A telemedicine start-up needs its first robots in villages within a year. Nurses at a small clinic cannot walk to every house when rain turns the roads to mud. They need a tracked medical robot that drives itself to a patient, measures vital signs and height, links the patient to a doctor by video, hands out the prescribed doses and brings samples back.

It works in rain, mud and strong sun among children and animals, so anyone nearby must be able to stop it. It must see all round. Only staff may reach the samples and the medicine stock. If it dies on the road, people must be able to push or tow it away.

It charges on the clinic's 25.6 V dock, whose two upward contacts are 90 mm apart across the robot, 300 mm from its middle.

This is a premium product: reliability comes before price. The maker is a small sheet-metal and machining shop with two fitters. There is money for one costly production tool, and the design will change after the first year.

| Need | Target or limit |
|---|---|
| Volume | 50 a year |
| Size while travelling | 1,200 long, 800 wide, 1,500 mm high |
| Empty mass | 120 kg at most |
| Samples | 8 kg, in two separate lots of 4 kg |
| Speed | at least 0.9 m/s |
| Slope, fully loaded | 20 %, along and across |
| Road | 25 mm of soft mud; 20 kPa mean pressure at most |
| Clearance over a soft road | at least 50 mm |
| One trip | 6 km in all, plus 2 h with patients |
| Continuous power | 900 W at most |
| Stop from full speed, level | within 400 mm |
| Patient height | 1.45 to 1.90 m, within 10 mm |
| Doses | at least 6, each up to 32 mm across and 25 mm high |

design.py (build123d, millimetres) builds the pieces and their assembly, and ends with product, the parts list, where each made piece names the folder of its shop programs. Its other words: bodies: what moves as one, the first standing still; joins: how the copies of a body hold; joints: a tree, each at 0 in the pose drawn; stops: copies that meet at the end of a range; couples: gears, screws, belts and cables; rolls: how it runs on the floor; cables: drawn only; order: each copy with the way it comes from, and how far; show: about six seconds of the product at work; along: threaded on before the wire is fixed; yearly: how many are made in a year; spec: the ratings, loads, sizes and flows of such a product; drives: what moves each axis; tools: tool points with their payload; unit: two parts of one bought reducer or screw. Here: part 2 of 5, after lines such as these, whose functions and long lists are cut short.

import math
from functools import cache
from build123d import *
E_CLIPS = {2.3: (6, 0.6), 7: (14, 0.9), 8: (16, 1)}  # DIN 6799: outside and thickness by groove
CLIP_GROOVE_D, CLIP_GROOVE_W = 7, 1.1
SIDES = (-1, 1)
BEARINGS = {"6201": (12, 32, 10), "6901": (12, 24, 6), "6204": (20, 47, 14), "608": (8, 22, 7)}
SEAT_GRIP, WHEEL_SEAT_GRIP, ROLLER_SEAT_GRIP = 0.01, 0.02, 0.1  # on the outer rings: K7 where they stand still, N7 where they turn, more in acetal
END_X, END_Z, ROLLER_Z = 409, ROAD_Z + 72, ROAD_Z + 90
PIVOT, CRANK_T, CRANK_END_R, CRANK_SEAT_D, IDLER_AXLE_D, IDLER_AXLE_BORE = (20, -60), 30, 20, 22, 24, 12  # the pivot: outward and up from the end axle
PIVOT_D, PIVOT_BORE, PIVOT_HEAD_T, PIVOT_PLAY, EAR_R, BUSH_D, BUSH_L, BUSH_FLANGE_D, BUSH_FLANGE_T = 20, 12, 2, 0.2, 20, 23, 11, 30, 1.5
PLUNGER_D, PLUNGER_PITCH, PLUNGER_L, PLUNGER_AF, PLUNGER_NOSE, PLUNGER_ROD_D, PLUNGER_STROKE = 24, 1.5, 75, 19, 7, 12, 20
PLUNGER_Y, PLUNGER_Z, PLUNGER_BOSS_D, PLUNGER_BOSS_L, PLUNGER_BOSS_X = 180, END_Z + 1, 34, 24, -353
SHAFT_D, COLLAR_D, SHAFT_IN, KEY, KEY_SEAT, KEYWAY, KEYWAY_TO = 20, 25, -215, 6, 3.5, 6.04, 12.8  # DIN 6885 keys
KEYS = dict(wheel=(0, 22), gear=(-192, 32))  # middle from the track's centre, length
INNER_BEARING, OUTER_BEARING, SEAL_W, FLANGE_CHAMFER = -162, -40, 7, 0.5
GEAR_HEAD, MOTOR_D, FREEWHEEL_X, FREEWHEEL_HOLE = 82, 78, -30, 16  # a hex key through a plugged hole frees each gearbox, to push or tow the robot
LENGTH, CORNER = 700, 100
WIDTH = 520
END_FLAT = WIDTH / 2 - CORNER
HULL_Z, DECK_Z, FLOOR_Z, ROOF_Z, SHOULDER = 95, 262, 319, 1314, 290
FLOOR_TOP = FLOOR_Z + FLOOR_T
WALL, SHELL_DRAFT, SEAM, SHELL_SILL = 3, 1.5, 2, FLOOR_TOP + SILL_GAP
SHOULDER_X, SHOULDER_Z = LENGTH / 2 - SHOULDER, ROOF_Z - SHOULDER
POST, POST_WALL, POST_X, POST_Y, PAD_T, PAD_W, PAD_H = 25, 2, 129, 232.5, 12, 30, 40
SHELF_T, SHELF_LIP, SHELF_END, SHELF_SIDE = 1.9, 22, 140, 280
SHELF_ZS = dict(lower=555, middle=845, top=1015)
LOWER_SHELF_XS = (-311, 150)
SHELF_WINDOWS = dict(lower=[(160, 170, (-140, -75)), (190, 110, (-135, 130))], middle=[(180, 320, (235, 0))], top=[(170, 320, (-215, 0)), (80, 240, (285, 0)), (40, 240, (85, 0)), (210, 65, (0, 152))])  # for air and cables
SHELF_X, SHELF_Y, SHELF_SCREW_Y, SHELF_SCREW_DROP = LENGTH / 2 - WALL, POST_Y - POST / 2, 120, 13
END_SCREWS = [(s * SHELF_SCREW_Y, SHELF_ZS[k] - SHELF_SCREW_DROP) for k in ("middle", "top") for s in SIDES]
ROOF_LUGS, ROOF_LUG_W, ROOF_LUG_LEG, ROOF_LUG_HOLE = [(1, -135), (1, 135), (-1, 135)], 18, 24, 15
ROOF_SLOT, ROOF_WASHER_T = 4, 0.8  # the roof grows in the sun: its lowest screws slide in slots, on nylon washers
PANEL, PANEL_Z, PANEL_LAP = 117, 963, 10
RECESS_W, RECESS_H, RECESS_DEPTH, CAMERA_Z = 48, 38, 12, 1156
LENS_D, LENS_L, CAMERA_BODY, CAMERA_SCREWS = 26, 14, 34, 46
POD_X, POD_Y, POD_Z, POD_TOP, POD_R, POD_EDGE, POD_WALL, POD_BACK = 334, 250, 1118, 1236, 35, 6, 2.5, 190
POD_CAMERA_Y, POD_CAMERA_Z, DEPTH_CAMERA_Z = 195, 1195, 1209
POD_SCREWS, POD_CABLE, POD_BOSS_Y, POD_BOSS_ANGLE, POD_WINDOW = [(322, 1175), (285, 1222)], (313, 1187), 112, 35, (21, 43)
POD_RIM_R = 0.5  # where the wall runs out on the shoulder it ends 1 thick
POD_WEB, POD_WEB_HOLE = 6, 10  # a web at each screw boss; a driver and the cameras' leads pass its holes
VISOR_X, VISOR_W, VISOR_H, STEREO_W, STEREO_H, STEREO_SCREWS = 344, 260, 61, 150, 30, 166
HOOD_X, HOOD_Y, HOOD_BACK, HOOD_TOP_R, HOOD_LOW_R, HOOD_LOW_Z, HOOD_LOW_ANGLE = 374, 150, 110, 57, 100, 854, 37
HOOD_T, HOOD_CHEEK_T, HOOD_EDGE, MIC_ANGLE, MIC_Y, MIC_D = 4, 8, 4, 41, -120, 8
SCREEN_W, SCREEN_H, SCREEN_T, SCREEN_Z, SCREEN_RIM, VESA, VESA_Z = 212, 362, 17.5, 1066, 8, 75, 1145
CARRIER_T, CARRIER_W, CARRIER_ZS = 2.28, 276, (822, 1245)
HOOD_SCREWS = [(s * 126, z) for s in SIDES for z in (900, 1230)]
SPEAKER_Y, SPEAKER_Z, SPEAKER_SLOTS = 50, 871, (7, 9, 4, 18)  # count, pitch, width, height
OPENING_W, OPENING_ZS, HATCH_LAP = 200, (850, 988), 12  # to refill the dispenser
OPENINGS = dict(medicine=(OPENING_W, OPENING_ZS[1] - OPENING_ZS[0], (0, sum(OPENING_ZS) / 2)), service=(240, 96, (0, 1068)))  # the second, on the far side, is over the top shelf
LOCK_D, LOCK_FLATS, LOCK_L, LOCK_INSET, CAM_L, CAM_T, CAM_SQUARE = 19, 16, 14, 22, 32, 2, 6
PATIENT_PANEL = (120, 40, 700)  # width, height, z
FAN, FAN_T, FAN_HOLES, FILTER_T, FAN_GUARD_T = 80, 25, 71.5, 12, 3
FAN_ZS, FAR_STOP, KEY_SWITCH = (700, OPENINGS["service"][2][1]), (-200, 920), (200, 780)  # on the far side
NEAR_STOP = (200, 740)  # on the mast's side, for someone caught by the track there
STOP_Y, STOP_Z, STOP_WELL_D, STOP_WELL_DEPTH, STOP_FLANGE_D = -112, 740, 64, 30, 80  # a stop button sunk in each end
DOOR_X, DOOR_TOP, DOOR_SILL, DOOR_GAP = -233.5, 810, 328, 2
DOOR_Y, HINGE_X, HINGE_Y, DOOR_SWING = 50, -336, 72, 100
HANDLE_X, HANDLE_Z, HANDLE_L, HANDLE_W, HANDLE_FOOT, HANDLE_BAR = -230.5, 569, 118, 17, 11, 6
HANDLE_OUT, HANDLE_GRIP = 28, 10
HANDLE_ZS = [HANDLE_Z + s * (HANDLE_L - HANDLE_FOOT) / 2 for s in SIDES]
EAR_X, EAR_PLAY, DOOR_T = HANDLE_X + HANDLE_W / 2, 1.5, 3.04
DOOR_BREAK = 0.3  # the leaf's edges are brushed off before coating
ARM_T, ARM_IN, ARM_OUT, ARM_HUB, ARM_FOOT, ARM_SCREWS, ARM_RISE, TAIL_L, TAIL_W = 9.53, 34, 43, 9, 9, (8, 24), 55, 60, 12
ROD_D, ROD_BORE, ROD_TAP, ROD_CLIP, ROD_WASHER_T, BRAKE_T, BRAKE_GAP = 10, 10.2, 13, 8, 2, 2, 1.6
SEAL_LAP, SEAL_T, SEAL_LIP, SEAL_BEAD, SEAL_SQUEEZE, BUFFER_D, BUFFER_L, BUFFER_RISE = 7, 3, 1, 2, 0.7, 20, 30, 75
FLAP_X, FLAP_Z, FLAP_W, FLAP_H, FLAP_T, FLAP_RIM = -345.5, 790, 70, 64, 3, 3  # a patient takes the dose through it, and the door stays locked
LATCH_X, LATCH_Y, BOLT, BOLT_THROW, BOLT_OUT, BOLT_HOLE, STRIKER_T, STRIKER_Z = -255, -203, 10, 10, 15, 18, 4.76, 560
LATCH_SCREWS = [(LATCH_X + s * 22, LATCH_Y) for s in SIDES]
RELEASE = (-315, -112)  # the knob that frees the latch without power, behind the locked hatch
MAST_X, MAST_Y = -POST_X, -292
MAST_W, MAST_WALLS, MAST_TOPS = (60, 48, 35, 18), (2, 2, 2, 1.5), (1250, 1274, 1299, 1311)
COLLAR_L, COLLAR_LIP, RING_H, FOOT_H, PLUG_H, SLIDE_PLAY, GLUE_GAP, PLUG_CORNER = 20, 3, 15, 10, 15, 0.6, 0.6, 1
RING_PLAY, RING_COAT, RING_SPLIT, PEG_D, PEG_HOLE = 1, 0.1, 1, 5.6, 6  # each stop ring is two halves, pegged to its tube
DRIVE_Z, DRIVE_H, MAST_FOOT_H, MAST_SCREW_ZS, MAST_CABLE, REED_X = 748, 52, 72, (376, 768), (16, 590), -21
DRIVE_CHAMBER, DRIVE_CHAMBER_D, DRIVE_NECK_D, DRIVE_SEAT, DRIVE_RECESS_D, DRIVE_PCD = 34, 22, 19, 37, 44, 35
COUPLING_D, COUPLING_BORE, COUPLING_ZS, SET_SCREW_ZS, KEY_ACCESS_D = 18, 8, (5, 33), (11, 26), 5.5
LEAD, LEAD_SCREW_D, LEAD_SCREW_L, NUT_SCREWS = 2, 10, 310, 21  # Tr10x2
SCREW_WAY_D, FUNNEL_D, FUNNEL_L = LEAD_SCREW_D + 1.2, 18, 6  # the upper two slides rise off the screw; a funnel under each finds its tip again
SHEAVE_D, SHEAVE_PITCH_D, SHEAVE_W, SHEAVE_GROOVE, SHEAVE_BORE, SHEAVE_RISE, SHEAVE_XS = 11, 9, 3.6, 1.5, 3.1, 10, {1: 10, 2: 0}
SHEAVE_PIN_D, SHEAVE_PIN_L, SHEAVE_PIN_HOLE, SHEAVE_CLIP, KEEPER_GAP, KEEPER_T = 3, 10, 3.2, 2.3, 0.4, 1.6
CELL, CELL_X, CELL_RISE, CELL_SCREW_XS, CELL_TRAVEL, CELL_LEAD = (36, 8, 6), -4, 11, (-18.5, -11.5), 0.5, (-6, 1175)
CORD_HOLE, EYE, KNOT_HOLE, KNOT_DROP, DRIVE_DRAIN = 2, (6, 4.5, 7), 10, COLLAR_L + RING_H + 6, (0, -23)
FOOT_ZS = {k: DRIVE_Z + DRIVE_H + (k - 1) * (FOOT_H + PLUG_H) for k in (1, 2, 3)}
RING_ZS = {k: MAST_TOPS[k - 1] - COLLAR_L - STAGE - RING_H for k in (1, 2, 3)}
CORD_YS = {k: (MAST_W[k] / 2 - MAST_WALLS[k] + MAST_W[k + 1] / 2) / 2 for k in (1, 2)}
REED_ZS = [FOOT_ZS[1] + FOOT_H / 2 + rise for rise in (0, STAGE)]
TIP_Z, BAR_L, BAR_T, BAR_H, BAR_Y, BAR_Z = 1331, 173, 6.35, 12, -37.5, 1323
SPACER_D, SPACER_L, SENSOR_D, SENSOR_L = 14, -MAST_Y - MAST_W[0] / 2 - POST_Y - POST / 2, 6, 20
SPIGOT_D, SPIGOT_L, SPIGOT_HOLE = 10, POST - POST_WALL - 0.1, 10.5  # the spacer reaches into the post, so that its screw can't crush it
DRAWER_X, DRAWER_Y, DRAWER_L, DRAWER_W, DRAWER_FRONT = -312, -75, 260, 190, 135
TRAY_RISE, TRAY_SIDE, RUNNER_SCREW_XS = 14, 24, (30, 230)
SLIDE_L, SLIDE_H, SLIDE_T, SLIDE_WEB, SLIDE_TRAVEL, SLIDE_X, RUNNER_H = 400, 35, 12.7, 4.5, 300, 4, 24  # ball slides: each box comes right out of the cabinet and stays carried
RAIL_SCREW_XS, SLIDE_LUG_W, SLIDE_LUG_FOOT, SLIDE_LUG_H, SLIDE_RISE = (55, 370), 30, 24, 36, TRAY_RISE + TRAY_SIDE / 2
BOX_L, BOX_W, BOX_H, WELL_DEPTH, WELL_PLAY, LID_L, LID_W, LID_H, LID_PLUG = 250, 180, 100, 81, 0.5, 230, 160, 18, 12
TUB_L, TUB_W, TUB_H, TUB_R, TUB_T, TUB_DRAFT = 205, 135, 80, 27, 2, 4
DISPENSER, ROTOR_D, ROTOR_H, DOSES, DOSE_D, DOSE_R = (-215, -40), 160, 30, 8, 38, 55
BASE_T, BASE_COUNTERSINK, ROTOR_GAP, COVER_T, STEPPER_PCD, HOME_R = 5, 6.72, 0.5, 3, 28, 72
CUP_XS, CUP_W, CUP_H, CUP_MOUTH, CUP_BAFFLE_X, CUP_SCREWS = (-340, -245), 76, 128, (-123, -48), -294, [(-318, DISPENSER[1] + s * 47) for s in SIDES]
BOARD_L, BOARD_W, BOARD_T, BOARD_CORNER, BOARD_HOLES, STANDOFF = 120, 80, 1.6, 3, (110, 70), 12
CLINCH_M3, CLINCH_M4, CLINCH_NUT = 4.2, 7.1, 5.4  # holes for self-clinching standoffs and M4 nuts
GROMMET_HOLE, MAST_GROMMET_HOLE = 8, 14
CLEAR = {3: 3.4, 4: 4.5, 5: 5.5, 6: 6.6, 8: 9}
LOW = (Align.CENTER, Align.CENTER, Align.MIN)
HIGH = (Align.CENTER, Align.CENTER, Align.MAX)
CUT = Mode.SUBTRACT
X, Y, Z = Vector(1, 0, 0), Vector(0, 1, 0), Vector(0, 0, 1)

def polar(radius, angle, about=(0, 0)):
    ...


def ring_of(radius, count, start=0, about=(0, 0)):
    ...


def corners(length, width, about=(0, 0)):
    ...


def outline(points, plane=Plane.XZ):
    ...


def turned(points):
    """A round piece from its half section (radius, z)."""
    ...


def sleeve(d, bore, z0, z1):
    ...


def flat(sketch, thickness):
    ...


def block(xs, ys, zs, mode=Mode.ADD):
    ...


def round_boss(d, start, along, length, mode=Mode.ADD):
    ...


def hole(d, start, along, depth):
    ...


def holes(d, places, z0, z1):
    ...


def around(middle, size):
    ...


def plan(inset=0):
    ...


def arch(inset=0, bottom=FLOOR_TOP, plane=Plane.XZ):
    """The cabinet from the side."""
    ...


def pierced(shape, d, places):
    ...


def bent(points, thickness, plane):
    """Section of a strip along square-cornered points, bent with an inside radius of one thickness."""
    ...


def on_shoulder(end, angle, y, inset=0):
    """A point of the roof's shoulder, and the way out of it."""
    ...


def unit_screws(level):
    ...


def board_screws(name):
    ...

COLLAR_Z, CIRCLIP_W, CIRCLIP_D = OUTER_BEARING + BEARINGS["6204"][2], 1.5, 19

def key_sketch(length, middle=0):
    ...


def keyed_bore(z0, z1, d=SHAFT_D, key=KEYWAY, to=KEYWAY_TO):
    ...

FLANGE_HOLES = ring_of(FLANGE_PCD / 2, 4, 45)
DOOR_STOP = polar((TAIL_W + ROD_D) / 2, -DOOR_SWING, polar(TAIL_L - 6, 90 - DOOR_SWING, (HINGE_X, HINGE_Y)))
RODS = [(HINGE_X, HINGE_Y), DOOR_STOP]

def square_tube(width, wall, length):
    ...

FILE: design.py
DROP = polar(DOSE_R, 180, DISPENSER)
HOME = polar(HOME_R, 180 / DOSES, DISPENSER)
STEPPER_SCREWS = ring_of(STEPPER_PCD / 2, 4, 45, DISPENSER)
SHELF_NUTS = dict(lower=unit_screws("lower") + LATCH_SCREWS, middle=CUP_SCREWS, top=unit_screws("top"))
SHELF_CUTS = dict(lower={BOLT_HOLE: [(LATCH_X, LATCH_Y)], ROD_D + 4: [DOOR_STOP]}, top={}, middle={22.4: [DISPENSER], DOSE_D + 2: [DROP], SENSOR_D + 1: [HOME], CLEAR[6]: [RELEASE]})
SHELF_DRILLED = dict(lower={}, top={}, middle={CLINCH_M3: board_screws("cabinet"), CLEAR[3]: STEPPER_SCREWS, CLEAR[5]: RODS})


def shelf_size(level):
    """Its middle along x, half its length, and half the lengths of its end and side lips."""
    if level != "lower":
        return 0, SHELF_X, SHELF_END, SHELF_SIDE
    half = (LOWER_SHELF_XS[1] - LOWER_SHELF_XS[0]) / 2
    return sum(LOWER_SHELF_XS) / 2, half, SHELF_Y - 10, half - 10


def shelf_sketch(level):
    """The flat of a shelf, between its bends."""
    middle, length, end, side = shelf_size(level)
    x, y = length - 2 * SHELF_T, SHELF_Y - 2 * SHELF_T
    half = [(x, -end), (x, end), (side, y), (-side, y)]
    with BuildSketch() as sketch:
        Polygon(*[(middle + s * a, s * b) for s in SIDES for a, b in half], align=None)
    return sketch.sketch


def shelf_openings(level):
    with BuildSketch() as sketch:
        for length, width, at in SHELF_WINDOWS[level]:
            with Locations(at):
                RectangleRounded(length, width, 15)
        for d, places in SHELF_CUTS[level].items():
            with Locations(*places):
                Circle(d / 2)
    return sketch.sketch


def shelf(level):
    """Its top face is z = 0; the lips hang down."""
    def channel(half, plane):
        edge = half - SHELF_T / 2
        return bent([(-edge, -SHELF_LIP), (-edge, -SHELF_T / 2), (edge, -SHELF_T / 2), (edge, -SHELF_LIP)], SHELF_T, plane)

    middle, length, end, side = shelf_size(level)
    with BuildPart() as tray:
        extrude(channel(SHELF_Y, Plane.YZ.offset(middle)), side, both=True)
        extrude(channel(length, Plane((middle, 0, 0), X, -Y)), end, both=True)
        extrude(shelf_sketch(level), SHELF_T, dir=-Z)
        extrude(shelf_openings(level), SHELF_T, dir=-Z, mode=CUT)
        if level != "lower":
            for s in SIDES:
                hole(CLINCH_NUT, (-LENGTH, s * SHELF_SCREW_Y, -SHELF_SCREW_DROP), X, 2 * LENGTH)
        for d, places in {CLINCH_NUT: SHELF_NUTS[level], **SHELF_DRILLED[level]}.items():
            holes(d, places, -SHELF_T, 0)
    return tray.part


def make_lower_shelf():
    return shelf("lower")


def make_middle_shelf():
    return shelf("middle")


def make_top_shelf():
    return shelf("top")


def make_roof_lug():
    """Its upright's outer face is x = 0."""
    with BuildPart() as lug:
        extrude(bent([(-ROOF_LUG_LEG, SHELF_T / 2), (-SHELF_T / 2, SHELF_T / 2), (-SHELF_T / 2, ROOF_LUG_LEG)], SHELF_T, Plane.XZ), ROOF_LUG_W / 2, both=True)
        hole(CLINCH_NUT, (0, 0, ROOF_LUG_HOLE), -X, SHELF_T)
    return lug.part


# ======== Skin. A side shell lies on its rim: x along the robot, y up, z outward.
@cache
def shell_form(inset=0):
    with BuildPart() as form:
        extrude(arch(inset, FLOOR_TOP - 30, Plane.XY), CORNER - inset, taper=SHELL_DRAFT)
        fillet(form.faces().sort_by(Axis.Z)[-1].edges().sort_by(Axis.Y)[1:], CORNER - inset)
    return form.part


def side_shell():
    with BuildPart() as shell:
        add(shell_form())
        add(shell_form(WALL), mode=CUT)
        split(bisect_by=Plane((0, SHELL_SILL, 0), z_dir=Y))
    return shell.part


def window_sketch(width, height, at):
    with BuildSketch() as sketch:
        with Locations(at):
            RectangleRounded(width, height, 1.6)  # the router's radius
    return sketch.sketch


def doorway_sketch():
    with BuildSketch() as sketch:
        with Locations((DOOR_X, DOOR_TOP)):
            Rectangle(2 * CORNER, DOOR_TOP, align=Align.MAX)
        with Locations(*[(EAR_X + EAR_PLAY, z) for z in HANDLE_ZS]):
            Rectangle(HANDLE_W, HANDLE_FOOT + 2 * EAR_PLAY, align=(Align.MAX, Align.CENTER))
        fillet([v for v in sketch.vertices() if v.X > DOOR_X + 1 or (v.X > DOOR_X - 1 and v.Y > DOOR_TOP - 1)], 1.6)
    return sketch.sketch


NEAR_WINDOWS = [(RECESS_W, RECESS_H, (0, CAMERA_Z)), (PANEL + 0.6, PANEL + 0.6, (0, PANEL_Z))]
NEAR_HOLES = {SPACER_D + 1: [(MAST_X, z) for z in MAST_SCREW_ZS], 8: [(MAST_X + REED_X, z) for z in REED_ZS], MAST_GROMMET_HOLE: [(MAST_X + x, z) for x, z in (MAST_CABLE, CELL_LEAD)], 22.4: [NEAR_STOP]}
FAR_WINDOWS = [NEAR_WINDOWS[0], OPENINGS["service"]]
INLET_SCREWS, OUTLET_SCREWS = (corners(FAN_HOLES, FAN_HOLES, (0, z)) for z in FAN_ZS)
FAR_HOLES = {FAN - 4: [(0, FAN_ZS[0])], 22.4: [(-x, z) for x, z in (FAR_STOP, KEY_SWITCH)], CLEAR[4]: INLET_SCREWS}


def trimmed_shell(windows, round_holes, *openings):
    with BuildPart() as shell:
        add(side_shell())
        for sketch in (*[window_sketch(*window) for window in windows], *openings):
            extrude(sketch, CORNER + 1, dir=Z, mode=CUT)
        for d, places in round_holes.items():
            holes(d, places, 0, CORNER + 1)
    return shell.part


def make_near_shell():
    return trimmed_shell(NEAR_WINDOWS, NEAR_HOLES, doorway_sketch())


def make_far_shell():
    return trimmed_shell(FAR_WINDOWS, FAR_HOLES)


def pad_sketch():
    with BuildSketch() as sketch:
        RectangleRounded(PAD_W, PAD_H, 3)
    return sketch.sketch


def make_shell_pad():
    with BuildPart() as pad:
        extrude(pad_sketch(), PAD_T)
        Hole(2.5)
    return pad.part


def panel_sketch():
    return window_sketch(PANEL, PANEL, (0, 0))


def make_square_panel():
    return flat(panel_sketch(), WALL)


def panel_frame_sketch():
    with BuildSketch() as sketch:
        RectangleRounded(PANEL + 2 * PANEL_LAP, PANEL + 2 * PANEL_LAP, 4)
        RectangleRounded(PANEL - 2 * PANEL_LAP, PANEL - 2 * PANEL_LAP, 4, mode=CUT)
    return sketch.sketch


def make_panel_frame():
    return flat(panel_frame_sketch(), WALL)


BEZEL_DEPTH, PILOT = 18, {2.9: 2.3, 3.5: 2.7}


def make_camera_bezel():
    """Its flange lies on the inside of the shell, at z = 0."""
    with BuildPart() as bezel:
        Box(RECESS_W + 18, RECESS_H + 18, 2, align=HIGH)
        Box(RECESS_W + 6, RECESS_H + 6, BEZEL_DEPTH, align=HIGH)
        Box(RECESS_W, RECESS_H, RECESS_DEPTH - WALL, align=HIGH, mode=CUT)
        Hole(LENS_D / 2 + 0.2)
        holes(PILOT[2.9], [(s * CAMERA_SCREWS / 2, 0) for s in SIDES], -BEZEL_DEPTH, 8 - BEZEL_DEPTH)
    return bezel.part


def arched_band(outer, inner, y0, y1):
    with BuildPart() as band:
        extrude(arch(outer, SHELL_SILL, Plane.XZ.offset(-y0)), y1 - y0, dir=Y)
        extrude(arch(inner, SHELL_SILL, Plane.XZ.offset(-y0)), y1 - y0, dir=Y, mode=CUT)
    return band.part


def make_roof():
    half = END_FLAT - SEAM
    with BuildPart() as roof:
        add(arched_band(0, WALL, -half, half))
        block((-LENGTH, 0), (-END_FLAT, DOOR_Y), (0, DOOR_TOP), CUT)
        block((-LENGTH, 0), around(0, OPENING_W), OPENING_ZS, CUT)
        block((0, LENGTH), around(0, PATIENT_PANEL[0]), around(PATIENT_PANEL[2], PATIENT_PANEL[1]), CUT)
        for end in SIDES:
            fan = [(SHOULDER_X, SHOULDER_Z), *[polar(2 * SHOULDER, a, (SHOULDER_X, SHOULDER_Z)) for a in POD_WINDOW]]
            extrude(outline([(end * x, z) for x, z in fan]), OPENING_W / 2, both=True, mode=CUT)
            hole(4, *on_shoulder(-1, POD_BOSS_ANGLE, end * POD_BOSS_Y, 2 * WALL), 3 * WALL)
            hole(STOP_WELL_D + 0.4, (0, end * STOP_Y, STOP_Z), end * X, LENGTH)
        for y, z in END_SCREWS:
            hole(CLEAR[4], (-LENGTH, y, z), X, 2 * LENGTH)
        for end, y in ROOF_LUGS:
            with BuildSketch(Plane((0, y, FLOOR_TOP + ROOF_LUG_HOLE), Z, end * X)):
                SlotCenterToCenter(ROOF_SLOT, CLEAR[4])
            extrude(amount=LENGTH, mode=CUT)
    return roof.part


def lock_places(name):
    width, _, (_, z) = OPENINGS[name]
    return [(s * (width / 2 - LOCK_INSET), z) for s in SIDES]


def lock_hole(play=0):
    """The double-D hole of a 19 mm cam lock."""
    with BuildSketch() as sketch:
        Circle((LOCK_D + play) / 2)
        Rectangle(LOCK_FLATS + play, 2 * LOCK_D, mode=Mode.INTERSECT)
    return sketch.sketch


def hatch_sketch(name="medicine"):
    width, height, at = OPENINGS[name]
    with BuildSketch() as sketch:
        with Locations(at):
            RectangleRounded(width + 2 * HATCH_LAP, height + 2 * HATCH_LAP, 8)
        with Locations(*lock_places(name)):
            add(lock_hole(0.3), mode=CUT)
    return sketch.sketch


def service_hatch_sketch():
    return pierced(pierced(hatch_sketch("service"), FAN - 4, [(0, FAN_ZS[1])]), CLEAR[4], OUTLET_SCREWS)


def make_hatch():
    return flat(hatch_sketch(), WALL)


def make_service_hatch():
    return flat(service_hatch_sketch(), WALL)


def make_stop_well():
    """Its flange lies on the roof's end, z = 0; the slope of its wall drains it."""
    r, floor = STOP_WELL_D / 2, -STOP_WELL_DEPTH
    return turned([(11.2, floor), (r - 5, floor), (r - 2, 2), (STOP_FLANGE_D / 2, 2), (STOP_FLANGE_D / 2, 0), (r, 0), (r, -WALL), (r - 3, floor - WALL), (11.2, floor - WALL)])


SIDE_PLANES = {s: Plane((0, s * END_FLAT, 0), -s * X, s * Y) for s in SIDES}


@cache
def saddle():
    """The cabinet with a little play, for what sits on its shoulders."""
    with BuildPart() as body:
        extrude(arch(-0.3), END_FLAT, both=True)
        add(SIDE_PLANES[-1] * shell_form(-0.3))
    return body.part


def pod_form(inset):
    with BuildPart() as form:
        block((POD_BACK, POD_X - inset), around(0, 2 * (POD_Y - inset)), (POD_Z + inset, POD_TOP - inset))
        fillet(form.edges().filter_by(Axis.X).group_by(Axis.Z)[-1], POD_R - inset)
        fillet(form.edges().filter_by(Axis.X).group_by(Axis.Z)[0], POD_EDGE + 2 - inset)
        fillet(form.faces().sort_by(Axis.X)[-1].edges(), POD_EDGE - inset)
    return form.part


def camera_seat(face, y, z):
    """A lens hole and two screw bosses behind a wall that looks toward +x."""
    for s in SIDES:
        round_boss(8, (face - 1, y + s * CAMERA_SCREWS / 2, z), -X, LENS_L - 1)
        hole(PILOT[2.9], (face - LENS_L, y + s * CAMERA_SCREWS / 2, z), X, 10)
    hole(LENS_D + 0.4, (face + 1, y, z), -X, LENS_L)


def pod_section(y0, y1, open_end):
    with BuildPart() as room:
        add(pod_form(POD_WALL))
        block((0, LENGTH), (y0 + WALL - open_end, y1 - WALL), (0, ROOF_Z), Mode.INTERSECT)
    with BuildPart() as pod:
        add(pod_form(0))
        block((0, LENGTH), (y0 - open_end, y1), (0, ROOF_Z), Mode.INTERSECT)
        add(room.part, mode=CUT)
    return pod.part


@cache
def make_left_pod_end():
    with BuildPart() as end:
        add(pod_section(-POD_Y, -HOOD_Y, 10))
        for x, z in POD_SCREWS:
            round_boss(9, (x, -HOOD_Y, z), -Y, 16)
            hole(PILOT[3.5], (x, -HOOD_Y, z), -Y, 14.5)
        hole(12, (POD_CABLE[0], -HOOD_Y, POD_CABLE[1]), -Y, WALL)
        camera_seat(POD_X, -POD_CAMERA_Y, POD_CAMERA_Z)
        add(saddle(), mode=CUT)
        skin = pod_form(0).shell()
        fillet([e for e in end.edges(Select.NEW) if skin.distance_to(e @ 0.5) < 0.01], POD_RIM_R)
    return end.part


def make_right_pod_end():
    with BuildPart() as end:
        add(mirror(make_left_pod_end(), Plane.XZ, mode=Mode.PRIVATE))
    return end.part


def visor(inset):
    with BuildPart() as form:
        with BuildSketch(Plane((POD_X - POD_WALL - inset, 0, CAMERA_Z), Y, X)):
            RectangleRounded(VISOR_W - 2 * inset, VISOR_H - 2 * inset, 14 - inset)
        extrude(amount=VISOR_X - POD_X + POD_WALL)
        fillet(form.faces().sort_by(Axis.X)[-1].edges(), POD_EDGE - inset)
    return form.part


def pod_web(y):
    with BuildPart() as web:
        add([pod_form(0), visor(0)])
        block((0, LENGTH), around(y, POD_WEB), (0, ROOF_Z), Mode.INTERSECT)
        for x, z in (*POD_SCREWS, POD_CABLE):
            hole(POD_WEB_HOLE, (x, y - POD_WEB / 2, z), Y, POD_WEB)
    return web.part


def make_camera_pod():
    with BuildPart() as pod:
        add(pod_section(-HOOD_Y, HOOD_Y, 0))
        add(visor(0))
        add(visor(POD_WALL), mode=CUT)
        block((POD_X, LENGTH), around(0, STEREO_W + 0.6), around(CAMERA_Z, STEREO_H + 0.6), CUT)
        camera_seat(POD_X, 0, DEPTH_CAMERA_Z)
        for s in SIDES:
            round_boss(8, (VISOR_X - 1, s * STEREO_SCREWS / 2, CAMERA_Z), -X, LENS_L - 1)
            hole(PILOT[2.9], (VISOR_X - LENS_L, s * STEREO_SCREWS / 2, CAMERA_Z), X, 10)
            foot, way = on_shoulder(1, POD_BOSS_ANGLE, s * POD_BOSS_Y)
            add(pod_web(foot.Y))
            round_boss(12, foot, way, (POD_X - 4 - foot.X) / way.X)
            hole(PILOT[3.5], foot, way, 15)
            for (x, z), d in zip((*POD_SCREWS, POD_CABLE), (4, 4, 12)):
                hole(d, (x, s * HOOD_Y, z), -s * Y, WALL)
        extrude(arch(), END_FLAT, both=True, mode=CUT)
    return pod.part


HOOD_TOP_CENTRE, HOOD_LOW_CENTRE = (HOOD_X - HOOD_TOP_R, ROOF_Z - HOOD_TOP_R), (HOOD_X - HOOD_LOW_R, HOOD_LOW_Z)


def hood_sketch(inset=0, plane=Plane.XZ):
    """The screen hood from the side, before the cabinet is taken from it."""
    with BuildSketch(plane) as sketch:
        with Locations((HOOD_BACK, HOOD_LOW_Z - HOOD_LOW_R + inset)):
            Rectangle(HOOD_X - inset - HOOD_BACK, ROOF_Z - HOOD_LOW_Z + HOOD_LOW_R - 2 * inset, align=Align.MIN)
        front = sketch.vertices().group_by(Axis.X)[-1].sort_by(Axis.Y)
        fillet(front[1], HOOD_TOP_R - inset)
        fillet(sketch.vertices().group_by(Axis.X)[-1].sort_by(Axis.Y)[0], HOOD_LOW_R - inset)
    return sketch.sketch


@cache
def make_near_hood_cheek():
    """It lies on its inner face: x along the robot, y up."""
    with BuildPart() as cheek:
        extrude(hood_sketch(plane=Plane.XY), HOOD_CHEEK_T)
        fillet(cheek.faces().sort_by(Axis.Z)[-1].edges().sort_by(Axis.X)[1:], HOOD_EDGE)
        extrude(arch(-0.2, plane=Plane.XY), HOOD_CHEEK_T, mode=CUT)
        holes(4, POD_SCREWS, 0, HOOD_CHEEK_T)
        holes(12, [POD_CABLE], 0, HOOD_CHEEK_T)
    return cheek.part


def make_far_hood_cheek():
    with BuildPart() as cheek:
        add(mirror(make_near_hood_cheek(), Plane.YZ, mode=Mode.PRIVATE))
    return cheek.part


HOOD_IN = HOOD_Y - HOOD_CHEEK_T
SPEAKER_SLOT_YS = [s * SPEAKER_Y + (k - (SPEAKER_SLOTS[0] - 1) / 2) * SPEAKER_SLOTS[1] for s in SIDES for k in range(SPEAKER_SLOTS[0])]
MIC_WAY = Vector(math.cos(math.radians(MIC_ANGLE)), 0, math.sin(math.radians(MIC_ANGLE)))
MIC_CENTRE = Vector(HOOD_TOP_CENTRE[0], MIC_Y, HOOD_TOP_CENTRE[1])


def hood_openings(plane=Plane.XY):
    with BuildSketch(plane) as sketch:
        with Locations((0, SCREEN_Z)):
            RectangleRounded(SCREEN_W - 2 * SCREEN_RIM, SCREEN_H - 2 * SCREEN_RIM, 3)
        with Locations(*[(y, SPEAKER_Z) for y in SPEAKER_SLOT_YS]):
            SlotOverall(SPEAKER_SLOTS[3], SPEAKER_SLOTS[2], rotation=90)
        with Locations(*HOOD_SCREWS):
            Circle(CLEAR[4] / 2)
    return sketch.sketch


def make_hood_face():
    with BuildPart() as hood:
        extrude(hood_sketch(), HOOD_IN, both=True)
        extrude(hood_sketch(HOOD_T), HOOD_IN, both=True, mode=CUT)
        extrude(outline([(0, HOOD_LOW_Z), (0, 0), polar(2 * HOOD_LOW_R, -HOOD_LOW_ANGLE, HOOD_LOW_CENTRE), HOOD_LOW_CENTRE]), HOOD_IN, both=True, mode=CUT)
        extrude(hood_openings(Plane.YZ.offset(HOOD_X)), -HOOD_T, mode=CUT)
        hole(MIC_D + 0.2, MIC_CENTRE, MIC_WAY, HOOD_TOP_R + 1)
    return hood.part


VESA_HOLES, SCREEN_SOCKET_Z, SPEAKER_LEAD_Y = corners(VESA, VESA, (0, VESA_Z)), 1205, 112


def screen_carrier_sketch():
    with BuildSketch() as sketch:
        with Locations((0, sum(CARRIER_ZS) / 2)):
            RectangleRounded(CARRIER_W, CARRIER_ZS[1] - CARRIER_ZS[0], 6)
        with Locations((0, 915)):
            RectangleRounded(190, 130, 12, mode=CUT)
        with Locations((0, SCREEN_SOCKET_Z)):
            RectangleRounded(190, 24, 8, mode=CUT)
        with Locations(*[(s * SPEAKER_LEAD_Y, SCREEN_SOCKET_Z) for s in SIDES]):
            Circle(GROMMET_HOLE / 2, mode=CUT)
        with Locations(*END_SCREWS, *VESA_HOLES):  # VESA 75
            Circle(CLEAR[4] / 2, mode=CUT)
    return sketch.sketch


def make_screen_carrier():
    with BuildPart() as carrier:
        extrude(screen_carrier_sketch(), CARRIER_T)
        holes(CLINCH_M4, HOOD_SCREWS, 0, CARRIER_T)
    return carrier.part


# ======== Door
ROD_L = SHELF_ZS["middle"] - SHELF_T - FLOOR_TOP
ARM_ZS = (FLOOR_TOP + ARM_RISE, FLOOR_TOP + ROD_L - ARM_RISE - ARM_T)
DOOR_SCREWS = [(y, z + ARM_T / 2) for z in ARM_ZS for y in ARM_SCREWS]
DOOR_SPAN = ((-LENGTH, DOOR_X - 1), (-WIDTH, DOOR_Y - DOOR_GAP), (DOOR_SILL, DOOR_TOP - DOOR_GAP))
FLAP_YS, FLAP_ZS = around(DISPENSER[1], FLAP_W + 2 * FLAP_RIM), (FLAP_Z - FLAP_H - FLAP_RIM, FLAP_Z + FLAP_T / 2 + FLAP_RIM)


def make_door():
    with BuildPart() as door:
        with BuildSketch(Plane.XY.offset(DOOR_SILL)):
            add(plan())
            add(plan(DOOR_T), mode=CUT)
        extrude(amount=DOOR_TOP - DOOR_GAP - DOOR_SILL)
        block(*DOOR_SPAN, Mode.INTERSECT)
        for z in HANDLE_ZS:
            block((DOOR_X - 2, EAR_X), (-WIDTH / 2, DOOR_T - WIDTH / 2), around(z, HANDLE_FOOT))  # ears under the handle's feet
        chamfer(door.edges(), DOOR_BREAK)
        for z in HANDLE_ZS:
            hole(CLEAR[4], (HANDLE_X, -WIDTH / 2, z), Y, DOOR_T)
        for y, z in DOOR_SCREWS:
            hole(CLEAR[4], (-LENGTH / 2, y, z), X, DOOR_T)
        block((-LENGTH, 0), FLAP_YS, FLAP_ZS, CUT)
    return door.part


HANDLE_HOLES, HANDLE_TAP = [(0, z - HANDLE_Z) for z in HANDLE_ZS], 9


def grip_relief():
    with BuildSketch() as sketch:
        with Locations((HANDLE_BAR - HANDLE_W / 2, 0)):
            RectangleRounded(HANDLE_W, HANDLE_L - 2 * HANDLE_FOOT, 3.2, align=(Align.MIN, Align.CENTER))  # the cutter's radius
    return sketch.sketch


def make_handle():
    """It stands on z = 0, the bar along y."""
    gap = around(0, HANDLE_L - 2 * HANDLE_FOOT)
    with BuildPart() as handle:
        Box(HANDLE_W, HANDLE_L, HANDLE_OUT, align=LOW)
        block((-HANDLE_W, HANDLE_W), gap, (0, HANDLE_OUT - HANDLE_GRIP), CUT)
        extrude(grip_relief(), HANDLE_OUT, mode=CUT)
        holes(4, HANDLE_HOLES, 0, HANDLE_TAP)
        holes(3.3, HANDLE_HOLES, 0, HANDLE_TAP + 3)
    return handle.part


def striker_sketch():
    """A tongue in the door's corner. The bolt rises through it, so that the door can be neither swung nor sprung open."""
    front, tip = LATCH_X + 12, LATCH_Y + 10
    with BuildSketch() as sketch:
        Polygon((front, -WIDTH), (front, tip), (LATCH_X - 12, tip), (LATCH_X - 45, tip - 37), (LATCH_X - 45, -WIDTH), align=None)
        add(plan(DOOR_T), mode=Mode.INTERSECT)
        with Locations((LATCH_X + BOLT / 2 + 0.3, LATCH_Y)):
            Rectangle(BOLT + 2, BOLT + 3, align=(Align.MAX, Align.CENTER), mode=CUT)
    return sketch.sketch


def make_striker():
    return flat(striker_sketch(), STRIKER_T)


ARM_FACE = -LENGTH / 2 + DOOR_T - HINGE_X


def hinge_arm_sketch():
    """A gooseneck about the hinge rod. When the door is wide open its tail meets the door stop, and its spoke just clears the seal."""
    spoke = math.degrees(math.atan2(DOOR_Y - SEAL_LAP - HINGE_Y, ARM_FACE + SEAL_T)) + DOOR_SWING + 4
    with BuildSketch() as sketch:
        Circle(ARM_OUT)
        Circle(ARM_IN, mode=CUT)
        with Locations(Rot(0, 0, spoke)):
            Rectangle(ARM_IN + 3, ARM_HUB, align=Align.MIN)
        Polygon((ARM_FACE, 0), (ARM_FACE, -99), (99, -99), polar(99, spoke, polar(ARM_HUB, spoke + 90)), polar(ARM_HUB, spoke + 90), align=None, mode=Mode.INTERSECT)
        Circle(ARM_HUB)
        Rectangle(TAIL_W, TAIL_L, align=(Align.CENTER, Align.MIN))
        with Locations((ARM_FACE, -HINGE_Y)):
            Rectangle(ARM_FOOT, HINGE_Y - ARM_IN - 3, align=Align.MIN)
    return sketch.sketch


def make_hinge_arm():
    with BuildPart() as arm:
        extrude(hinge_arm_sketch(), ARM_T)
        Hole(ROD_BORE / 2)
        for y in ARM_SCREWS:
            hole(4, (ARM_FACE, y - HINGE_Y, ARM_T / 2), X, ARM_FOOT)
    return arm.part


WASHER_ZS = (ARM_RISE - ROD_WASHER_T, ARM_RISE + ARM_T + BRAKE_GAP)  # under the lower arm, and over its rubber washer
ROD_GROOVES = [(z, z + CLIP_GROOVE_W) for z in (WASHER_ZS[0] - CLIP_GROOVE_W, WASHER_ZS[1] + ROD_WASHER_T)]


def make_door_stop():
    with BuildPart() as rod:
        Cylinder(ROD_D / 2, ROD_L, align=LOW)
        for z, way in ((0, Z), (ROD_L, -Z)):
            hole(5, (0, 0, z), way, ROD_TAP)
            hole(4.2, (0, 0, z), way, ROD_TAP + 3)
    return rod.part

def make_hinge_rod():
    with BuildPart() as rod:
        add(make_door_stop())
        for zs in ROD_GROOVES:
            add(sleeve(ROD_D + 1, ROD_CLIP, *zs), mode=CUT)
    return rod.part


# ======== Mast
def tube_start(k):
    return FOOT_ZS[k] + FOOT_H if k else FLOOR_Z


def mast_bore(k):
    return MAST_W[k] - 2 * MAST_WALLS[k]


def mast_tube(k):
    return square_tube(MAST_W[k], MAST_WALLS[k], MAST_TOPS[k] - tube_start(k))


MAST_HOLES = [(CLEAR[6], 0, z) for z in MAST_SCREW_ZS] + [(SENSOR_D + 0.1, REED_X, z) for z in REED_ZS] + [(MAST_GROMMET_HOLE, *MAST_CABLE)]


def make_mast_column():
    with BuildPart() as column:
        add(mast_tube(0))
        for d, x, z in MAST_HOLES:
            hole(d, (x, 0, z - FLOOR_Z), Y, MAST_W[0])
    return column.part


def knot_place(k):
    """With the mast raised, the cord's knot is reached through the back of stage k."""
    return SHEAVE_XS[k], MAST_W[k] / 2, MAST_TOPS[k] - KNOT_DROP - tube_start(k)


def peg_z(k):
    return RING_ZS[k] + RING_H / 2 - tube_start(k)


def stage(k):
    with BuildPart() as tube:
        add(mast_tube(k))
        hole(PEG_HOLE, (0, -MAST_W[k] / 2, peg_z(k)), Y, MAST_W[k])
        if k in SHEAVE_XS:
            hole(KNOT_HOLE, knot_place(k), -Y, MAST_WALLS[k])
    return tube.part


def make_first_stage():
    return stage(1)


def make_second_stage():
    return stage(2)


def make_third_stage():
    return stage(3)


def sheave_y(k):
    return CORD_YS[k] + SHEAVE_PITCH_D / 2


CELL_Y = CORD_YS[1] + SHEAVE_PITCH_D


def tube_plug(k, z0, z1):
    """Glued into tube k, and clear of its corners."""
    with BuildPart() as plug:
        block(around(0, mast_bore(k) - GLUE_GAP), around(0, mast_bore(k) - GLUE_GAP), (z0, z1))
        chamfer(plug.edges().filter_by(Axis.Z), PLUG_CORNER)
    return plug.part


def cell_seat():
    """A pad for the load cell's fixed end, and a bridge over its free end against overload."""
    (x0, x1), ys, top = around(CELL_X, CELL[0]), around(CELL_Y, CELL[1]), CELL_RISE + CELL[2] + CELL_TRAVEL
    block((x0, x0 + 14), ys, (0, CELL_RISE))
    holes(PILOT[2.9], [(x, CELL_Y) for x in CELL_SCREW_XS], 2, CELL_RISE)
    block((x1 + 1, x1 + 8), ys, (0, top + 3))
    block((x1 - 8, x1 + 8), ys, (top, top + 3))
    holes(CORD_HOLE + 1, [(SHEAVE_XS[1], CELL_Y)], top, top + 3)


def mast_collar(k):
    """In the top of tube k, which is z = 0. It guides the next tube, carries tube k's sheave under a keeper, and anchors the next tube's cord."""
    with BuildPart() as collar:
        Box(MAST_W[k], MAST_W[k], COLLAR_LIP, align=LOW)
        add(tube_plug(k, -COLLAR_L, 0))
        Box(MAST_W[k + 1] + SLIDE_PLAY, MAST_W[k + 1] + SLIDE_PLAY, 3 * COLLAR_L, mode=CUT)
        if k in SHEAVE_XS:
            x, y, keeper = SHEAVE_XS[k], sheave_y(k), SHEAVE_RISE + SHEAVE_D / 2 + KEEPER_GAP
            block(around(x, SHEAVE_PIN_L), around(y, SHEAVE_D), (0, keeper + KEEPER_T))
            block(around(x, SHEAVE_W + 0.4), around(y, SHEAVE_D), (COLLAR_LIP, keeper), CUT)
            block(around(x, SHEAVE_W + 0.4), (y + 2, y + SHEAVE_D), (0, COLLAR_LIP), CUT)
            hole(SHEAVE_PIN_HOLE, (x - SHEAVE_PIN_L / 2, y, SHEAVE_RISE), X, SHEAVE_PIN_L)
            holes(CORD_HOLE, [(x, CORD_YS[k])], -COLLAR_L, COLLAR_LIP)
        if k == 0:
            cell_seat()
        if k == 1:
            x, y = SHEAVE_XS[2], (MAST_W[k] - EYE[1]) / 2
            block(around(x, EYE[0]), around(y, EYE[1]), (COLLAR_LIP, COLLAR_LIP + EYE[2]))
            hole(CORD_HOLE, (x - EYE[0] / 2, y, COLLAR_LIP + EYE[2] / 2), X, EYE[0])
    return collar.part


def make_column_collar():
    return mast_collar(0)


def make_first_collar():
    return mast_collar(1)


def make_second_collar():
    return mast_collar(2)


def stop_ring(k):
    """The back half of the ring round stage k: it meets the collar at the end of the travel, and the cord is knotted under it."""
    side, face = mast_bore(k - 1) - RING_PLAY, MAST_W[k] / 2 + RING_COAT
    with BuildPart() as ring:
        block(around(0, side), (RING_SPLIT / 2, side / 2), (0, RING_H))
        chamfer(ring.edges().filter_by(Axis.Z).group_by(Axis.Y)[-1], PLUG_CORNER)
        block(around(0, MAST_W[k] + GLUE_GAP + 2 * RING_COAT), (0, face), (0, RING_H), CUT)
        round_boss(PEG_D, (0, face, RING_H / 2), -Y, MAST_WALLS[k] - 0.2)
        if k - 1 in SHEAVE_XS:
            holes(CORD_HOLE, [(SHEAVE_XS[k - 1], CORD_YS[k - 1])], 0, RING_H)
    return ring.part


def make_first_stop():
    return stop_ring(1)


def make_second_stop():
    return stop_ring(2)


def make_third_stop():
    return stop_ring(3)


def stage_foot(k):
    side = mast_bore(k - 1) - SLIDE_PLAY
    with BuildPart() as foot:
        Box(side, side, FOOT_H, align=LOW)
        chamfer(foot.edges().filter_by(Axis.Z), PLUG_CORNER)
        add(tube_plug(k, FOOT_H, FOOT_H + PLUG_H))
        Hole(7.15 if k == 1 else SCREW_WAY_D / 2)
        if k == 1:
            holes(PILOT[2.9], [(s * NUT_SCREWS / 2, 0) for s in SIDES], 0, 11)
            hole(6.1, (REED_X, side / 2, FOOT_H / 2), -Y, 3.2)
        else:
            Cone(FUNNEL_D / 2, SCREW_WAY_D / 2, FUNNEL_L, align=LOW, mode=CUT)
    return foot.part


def make_first_slide():
    return stage_foot(1)


def make_second_slide():
    return stage_foot(2)


def make_third_slide():
    return stage_foot(3)


def make_sheave():
    with BuildPart() as sheave:
        add(sleeve(SHEAVE_D, SHEAVE_BORE, -SHEAVE_W / 2, SHEAVE_W / 2))
        add(sleeve(SHEAVE_D, SHEAVE_PITCH_D - 1, *around(0, SHEAVE_GROOVE)), mode=CUT)
    return sheave.part


PLUG_W, DRIVE_SCREWS = mast_bore(0) - 0.4, ring_of(DRIVE_PCD / 2, 4, 45)
DRIVE_RECESS = DRIVE_SEAT + BEARINGS["608"][2]


def make_mast_drive_block():
    with BuildPart() as mount:
        Box(PLUG_W, PLUG_W, DRIVE_H, align=LOW)
        for d, z0, z1 in ((DRIVE_CHAMBER_D, 0, DRIVE_CHAMBER), (DRIVE_NECK_D, 0, DRIVE_H), (BEARINGS["608"][1] - SEAT_GRIP, DRIVE_SEAT, DRIVE_H), (DRIVE_RECESS_D, DRIVE_RECESS, DRIVE_H)):
            holes(d, [(0, 0)], z0, z1)
        holes(CLEAR[4], [*DRIVE_SCREWS, DRIVE_DRAIN], 0, DRIVE_H)
        hole(6, (0, 0, MAST_SCREW_ZS[1] - DRIVE_Z), Y, PLUG_W)
        hole(KEY_ACCESS_D, (0, 0, SET_SCREW_ZS[1]), X, PLUG_W)
    return mount.part


def make_coupling():
    with BuildPart() as coupling:
        add(sleeve(COUPLING_D, COUPLING_BORE, *COUPLING_ZS))
        for z in SET_SCREW_ZS:
            hole(4, (0, 0, z), X, COUPLING_D)
    return coupling.part


def make_mast_foot():
    z = MAST_SCREW_ZS[0] - FLOOR_Z
    with BuildPart() as foot:
        Box(PLUG_W, PLUG_W, MAST_FOOT_H, align=LOW)
        block(around(0, PLUG_W - 5), around(0, PLUG_W - 5), (WALL, MAST_FOOT_H), CUT)
        round_boss(18, (0, PLUG_W / 2, z), -Y, 14)
        hole(7, (0, PLUG_W / 2, z), -Y, 14)
        Hole(2.5)  # drain
    return foot.part


SPACER_LINE = [(SPIGOT_D / 2, SPACER_L + SPIGOT_L), (SPIGOT_D / 2, SPACER_L), (SPACER_D / 2, SPACER_L)]


def make_mast_spacer():
    return turned([(CLEAR[6] / 2, SPACER_L + SPIGOT_L), *SPACER_LINE, (SPACER_D / 2, 0), (CLEAR[6] / 2, 0)])


BAR_WASHER_T, BAR_SLOT, BAR_BORE = 1, BAR_T + 1.6, 4.3  # two rubber washers are squeezed by a fifth


def make_mast_tip():
    """It plugs into the top of the third stage, z = 0. The back of its slot stops the head bar hanging and level."""
    w, top, pin = MAST_W[3], TIP_Z - MAST_TOPS[3], BAR_Z - MAST_TOPS[3]
    with BuildPart() as tip:
        add(tube_plug(3, -25, 0))
        extrude(outline([(w / 2, 0), (w / 2, top), (BAR_Y - 8, top), (BAR_Y - 8, pin - 8), (-w / 2, 0)], Plane.YZ), w / 2, both=True)
        fillet(tip.edges().filter_by(Axis.X).group_by(Axis.Y)[0], 6)
        block(around(0, BAR_SLOT), (2 * BAR_Y, BAR_Y + BAR_H / 2), (0, top), CUT)
        block(around(0, BAR_SLOT), (2 * BAR_Y, w), (pin + BAR_H / 2, top), CUT)
        hole(5, (0, BAR_Y, pin), -X, w)
        with Locations(Plane((w / 2, BAR_Y, pin), z_dir=X)):
            CounterSinkHole(CLEAR[4] / 2, 4.5, w / 2, 90)
    return tip.part


def head_bar_sketch():
    """It hangs along -y from its pivot; the square corner is its heel."""
    with BuildSketch() as sketch:
        with Locations((0, BAR_H / 2)):
            Rectangle(BAR_H, BAR_L + BAR_H / 2, align=(Align.CENTER, Align.MAX))
        fillet(sketch.vertices().group_by(Axis.Y)[0], 3)
        fillet(sketch.vertices().group_by(Axis.Y)[-1].sort_by(Axis.X)[-1], BAR_H / 2)
    return sketch.sketch


def make_head_bar():
    with BuildPart() as bar:
        extrude(head_bar_sketch(), BAR_T)
        Hole(BAR_BORE / 2)
    return bar.part


# ======== Sample drawers and dispenser
def make_slide_lug():
    """Its upright's outer face is x = 0."""
    t = SHELF_T
    with BuildPart() as lug:
        extrude(bent([(-SLIDE_LUG_FOOT, t / 2), (-t / 2, t / 2), (-t / 2, SLIDE_LUG_H)], t, Plane.XZ), SLIDE_LUG_W / 2, both=True)
        hole(CLEAR[4], (0, 0, SLIDE_RISE), -X, t)
    return lug.part


GRIP_SLOT = (90, 22, DRAWER_FRONT - 19)  # length, width, height


def make_drawer():
    """The back of its front is x = 0."""
    t, side = SHELF_T, (DRAWER_W - SHELF_T) / 2
    with BuildPart() as drawer:
        extrude(bent([(DRAWER_L, t / 2), (-t / 2, t / 2), (-t / 2, DRAWER_FRONT)], t, Plane.XZ), DRAWER_W / 2 - 2 * t, both=True)
        extrude(bent([(-side, TRAY_SIDE), (-side, t / 2), (side, t / 2), (side, TRAY_SIDE)], t, Plane.YZ.offset(SLIDE_X)), DRAWER_L - SLIDE_X, dir=X)
        with BuildSketch(Plane.YZ):
            with Locations((0, GRIP_SLOT[2])):
                SlotOverall(*GRIP_SLOT[:2])
        extrude(amount=-t, mode=CUT)
        for x in RUNNER_SCREW_XS:
            hole(CLEAR[4], (SLIDE_X + x, -DRAWER_W / 2, TRAY_SIDE / 2), Y, DRAWER_W)
    return drawer.part


def tub_sketch(inset=0):
    with BuildSketch() as sketch:
        RectangleRounded(TUB_L - 2 * inset, TUB_W - 2 * inset, TUB_R - inset)
    return sketch.sketch


def make_box_jacket():
    """Its top is z = 0."""
    with BuildPart() as jacket:
        Box(BOX_L, BOX_W, BOX_H, align=HIGH)
        extrude(tub_sketch(-WELL_PLAY), -WELL_DEPTH, mode=CUT)
    return jacket.part


def tub_form(inset):
    """Upside down, as it stands on its tool."""
    with BuildPart() as form:
        extrude(tub_sketch(inset - TUB_T * math.tan(math.radians(TUB_DRAFT))), TUB_H + TUB_T - inset, taper=TUB_DRAFT)
        fillet(form.faces().sort_by(Axis.Z)[-1].edges(), 14 - inset)
    return form.part


def make_box_liner():
    with BuildPart() as tub:
        Box(BOX_L, BOX_W, TUB_T, align=LOW)
        add(tub_form(0))
        add(tub_form(TUB_T), mode=CUT)
    return tub.part


LID_PLAY = TUB_T + 0.2  # the plug enters freely, and the tub's slope squeezes its foot by 0.5


def make_box_lid():
    with BuildPart() as lid:
        Box(LID_L, LID_W, LID_H, align=LOW)
        extrude(tub_sketch(LID_PLAY), -LID_PLUG)
    return lid.part


def about_dispenser(places):
    return [(x - DISPENSER[0], y - DISPENSER[1]) for x, y in places]


def dispenser_base_sketch():
    with BuildSketch() as sketch:
        Circle(ROTOR_D / 2 + 3)
        Circle(7, mode=CUT)
        with Locations(*about_dispenser([DROP])):
            Circle(DOSE_D / 2 + 1, mode=CUT)
    return sketch.sketch


def make_dispenser_base():
    with BuildPart() as base:
        extrude(dispenser_base_sketch(), BASE_T)
        holes(SENSOR_D + 0.1, about_dispenser([HOME]), 0, BASE_T)
        with Locations(*[(x, y, BASE_T) for x, y in about_dispenser(STEPPER_SCREWS)]):
            CounterSinkHole(CLEAR[3] / 2, BASE_COUNTERSINK / 2, counter_sink_angle=90)
    return base.part


ROTOR_KEY = (8, 3, 5.4)  # bore, key width, keyway from the axis
MAGNET_SEAT = (5.9, 3.2)


def make_dispenser_rotor():
    with BuildPart() as rotor:
        Cylinder(ROTOR_D / 2, ROTOR_H, align=LOW)
        with PolarLocations(DOSE_R, DOSES):
            Hole(DOSE_D / 2)
        holes(MAGNET_SEAT[0], about_dispenser([HOME]), 0, MAGNET_SEAT[1])
        keyed_bore(0, ROTOR_H, *ROTOR_KEY)
    return rotor.part


def rotor_cover_sketch():
    with BuildSketch() as sketch:
        Circle(ROTOR_D / 2)
        Circle(CLEAR[4] / 2, mode=CUT)
    return sketch.sketch


def make_rotor_cover():
    return flat(rotor_cover_sketch(), COVER_T)


DROP_SENSOR_Z = -18


def make_pickup_cup():
    """It hangs under the middle shelf, z = 0. The dose slides to the door's flap; a baffle hides the drop hole."""
    (x0, x1), y, t = CUP_XS, DISPENSER[1], 2
    with BuildPart() as cup:
        block((x0, x1), around(y, CUP_W), (-CUP_H, 0))
        fillet(cup.edges().filter_by(Axis.Y).group_by(Axis.Z)[0].sort_by(Axis.X)[-1], 60)
        offset(amount=-t, openings=cup.faces().sort_by(Axis.Z)[-1], kind=Kind.INTERSECTION)
        block((x0, x0 + t), around(y, CUP_W - 2 * t), CUP_MOUTH, CUT)
        block((CUP_BAFFLE_X, CUP_BAFFLE_X + t), around(y, CUP_W), (CUP_MOUTH[1], 0))
        for s, (x, screw_y) in zip(SIDES, CUP_SCREWS):
            block(around(x, 20), (y + s * (CUP_W / 2 - t), screw_y + s * 7), (-4, 0))
        holes(CLEAR[4], CUP_SCREWS, -4, 0)
        round_boss(12, (DROP[0], y - CUP_W / 2, DROP_SENSOR_Z), -Y, 8)
        hole(SENSOR_D + 0.2, (DROP[0], y, DROP_SENSOR_Z), -Y, CUP_W)
    return cup.part


def bare_board():
    with BuildPart() as board:
        with BuildSketch():
            RectangleRounded(BOARD_L, BOARD_W, BOARD_CORNER)
            with GridLocations(*BOARD_HOLES, 2, 2):
                Circle(1.6, mode=CUT)
        extrude(amount=BOARD_T)
    return board.part


def make_power_board():
    return bare_board()


def make_cabinet_board():
    return bare_board()


# ======== Standard parts
def hexagon(across_flats, z=0):
    with BuildSketch(Plane.XY.offset(z)) as sketch:
        RegularPolygon(across_flats / 2, 6, major_radius=False)
    return sketch.sketch


def screw(d, length, head, key, start=0):
    """A shank under a turned head (radius, z), with a hexagon socket."""
    top, tip = head[-1][1], min(0.12 * d, 0.6)
    with BuildPart() as part:
        revolve(outline([(0, -length), (d / 2 - tip, -length), (d / 2, tip - length), (d / 2, start), *head, (0, top)]), Axis.Z)
        extrude(hexagon(key, top), -0.55 * (top - start), mode=CUT)
    return part.part


def make_cap_screw(d, length):
    head, key = {3: (5.5, 2.5), 4: (7, 3), 5: (8.5, 4), 6: (10, 5), 8: (13, 6)}[d]
    return screw(d, length, [(head / 2, 0), (head / 2, 0.9 * d), (0.45 * head, d)], key)


def make_button_screw(d, length):
    return screw(d, length, [(0.95 * d, 0), (0.95 * d, 0.08 * d), (0.86 * d, 0.22 * d), (0.39 * d, 0.55 * d)], {3: 2, 4: 2.5, 5: 3}[d])


def make_countersunk_screw(d, length):
    return screw(d, length, [(1.12 * d, 0)], {3: 2, 4: 2.5}[d], -0.62 * d)


def make_set_screw(d, length):
    with BuildPart() as part:
        revolve(outline([(0, -length), (0.39 * d, -length), (d / 2, 0.12 * d - length), (d / 2, 0), (0, 0)]), Axis.Z)
        extrude(hexagon(d / 2), -d / 2, mode=CUT)
    return part.part


def make_tapping_screw(d, length):
    with BuildPart() as part:
        revolve(outline([(0, -length), (0.1 * d, -length), (d / 2, 0.8 * d - length), (d / 2, 0), (0.95 * d, 0), (0.95 * d, 0.48 * d), (0.62 * d, 0.83 * d), (0, 0.83 * d)]), Axis.Z)
        with Locations((0, 0, 0.83 * d)):
            Box(d, d / 5, 0.45 * d, align=HIGH, mode=CUT)
            Box(d / 5, d, 0.45 * d, align=HIGH, mode=CUT)
    return part.part


def make_nut(d, across_flats, height):
    a, c = across_flats / 2, 0.062 * across_flats
    with BuildPart() as part:
        extrude(hexagon(across_flats), height)
        revolve(outline([(d / 2, 0), (a, 0), (1.16 * a, c), (1.16 * a, height - c), (a, height), (d / 2, height)]), Axis.Z, mode=Mode.INTERSECT)
    return part.part


def make_clinch_nut():
    return turned([(2, -0.9), (CLINCH_NUT / 2, -0.9), (CLINCH_NUT / 2, 0), (3.95, 0), (3.95, 2), (2, 2)])


def make_grommet(d, wall, bore=4.2):
    """For a hole d in that wall; its groove is centred on z = 0."""
    r, z = d / 2, wall / 2 + 0.15
    half = [(r, z), (r + 1.5, z), (r + 1.5, z + 0.65), (r, z + 1.45), (bore / 2, z + 1.45)]
    return turned(half + [(a, -b) for a, b in reversed(half)])


def make_crank_bush():
    r = PIVOT_D / 2 + 0.02
    return turned([(r, BUSH_FLANGE_T), (BUSH_FLANGE_D / 2, BUSH_FLANGE_T), (BUSH_FLANGE_D / 2, 0), (BUSH_D / 2, 0), (BUSH_D / 2, BUSH_FLANGE_T - BUSH_L), (r, BUSH_FLANGE_T - BUSH_L)])


def make_e_clip(groove):
    d, t = E_CLIPS[groove]
    with BuildPart() as clip:
        add(sleeve(d, groove, 0, t))
        block((0, d), around(0, 0.86 * groove), (0, t), CUT)
    return clip.part


def make_lock_nut(d):
    across_flats, height, top = {4: (7, 3.2, 5), 5: (8, 4.7, 6.2), 8: (13, 6.8, 9.2)}[d]
    with BuildPart() as nut:
        add(make_nut(d, across_flats, height))
        revolve(outline([(d / 2, height), (0.47 * across_flats, height), (0.4 * across_flats, top), (d / 2, top)]), Axis.Z)
    return nut.part


def make_stud(d, length):
    return turned([(0, 0), (d / 2, 0), (d / 2, length - 0.12 * d), (0.38 * d, length), (0, length)])


def make_blind_standoff():
    return turned([(0, 0), (CLINCH_M3 / 2, 0), (CLINCH_M3 / 2, STANDOFF), (1.5, STANDOFF), (1.5, STANDOFF - 8), (0, STANDOFF - 8)])


def make_thumb_screw():
    return turned([(0, -12), (1.5, -12), (2, -11.5), (2, 0), (8, 0), (8, 3.5), (0, 3.5)])


def make_clevis_pin():
    r, groove = SHEAVE_PIN_D / 2, -SHEAVE_PIN_L - 0.25
    with BuildPart() as pin:
        revolve(outline([(0, -12), (r, -12), (r, 0), (r + 1, 0), (r + 1, 1), (0, 1)]), Axis.Z)
        add(sleeve(SHEAVE_PIN_D + 1, SHEAVE_CLIP, groove - 0.7, groove), mode=CUT)
    return pin.part


def make_circlip():
    with BuildPart() as clip:
        add(sleeve(24.5, CIRCLIP_D, 0, 1.2))
        block((0, 14), around(0, 2), (0, 2), CUT)
    return clip.part


def make_inner_ring(name):
    bore, d, w = BEARINGS[name]
    return sleeve(bore + 0.32 * (d - bore), bore, 0, w)


def make_outer_ring(name):
    bore, d, w = BEARINGS[name]
    return sleeve(d, bore + 0.32 * (d - bore) + 0.6, 0, w)


def make_key(which):
    with BuildPart() as key:
        extrude(key_sketch(KEYS[which][1], KEYS[which][0]), KEY)
    return key.part


def make_shaft_seal():
    r, out = COLLAR_D / 2, BEARINGS["6204"][1] / 2
    return turned([(out, 0), (out, SEAL_W), (r + 1, SEAL_W), (r, SEAL_W - 3), (r, 2), (r + 2, 1), (r + 2, SEAL_W - 2), (out - 2, SEAL_W - 2), (out - 2, 0)])


# ======== Bought units
MOTOR_END = -227


def make_gearmotor():
    """Its mounting face is z = 0; motor, brake and encoder lie toward -x."""
    r = GEAR_HEAD / 2
    with BuildPart() as unit:
        Cylinder(r, GEAR_HEAD, align=HIGH)
        block((-r - 9, 0), (-r, r), (-GEAR_HEAD, 0))
        for d, x0, x1 in ((MOTOR_D, -r - 9, -165), (MOTOR_D - 6, -165, -207), (48, -207, MOTOR_END)):
            round_boss(d, (x0, 0, -r), -X, x0 - x1)
        holes(32.2, [(0, 0)], 6 - GEAR_HEAD, 0)
        holes(62.2, [(0, 0)], -r - 10.1, -r + 10.1)
        holes(6, FLANGE_HOLES, -14, 0)
        for s in SIDES:
            with BuildSketch(Plane((FREEWHEEL_X, s * r, -r), z_dir=s * Y)):
                RegularPolygon(4, 6, major_radius=False)
            extrude(amount=-6, mode=CUT)
    return unit.part


def make_gearmotor_output():
    with BuildPart() as output:
        add(sleeve(32, SHAFT_D, 6.2 - GEAR_HEAD, 0))
        add(sleeve(62, SHAFT_D, *around(-GEAR_HEAD / 2, 20)))
        keyed_bore(-GEAR_HEAD, 0)
    return output.part


PLUNGER_TIP = PLUNGER_BOSS_X + END_X - CRANK_END_R
PLUNGER_FACE = PLUNGER_TIP - PLUNGER_STROKE
PLUNGER_THREAD = (PLUNGER_FACE - PLUNGER_NOSE - PLUNGER_L, PLUNGER_FACE - PLUNGER_NOSE)


def make_plunger():
    """The face of its boss is z = 0."""
    with BuildPart() as body:
        add(sleeve(PLUNGER_D, 0, *PLUNGER_THREAD))
        extrude(hexagon(PLUNGER_AF, PLUNGER_FACE), -PLUNGER_NOSE)
        hole(PLUNGER_ROD_D + 0.1, (0, 0, PLUNGER_FACE), -Z, 2 * PLUNGER_STROKE)
    return body.part


def make_plunger_rod():
    return sleeve(PLUNGER_ROD_D, 0, PLUNGER_FACE - PLUNGER_STROKE, PLUNGER_TIP)
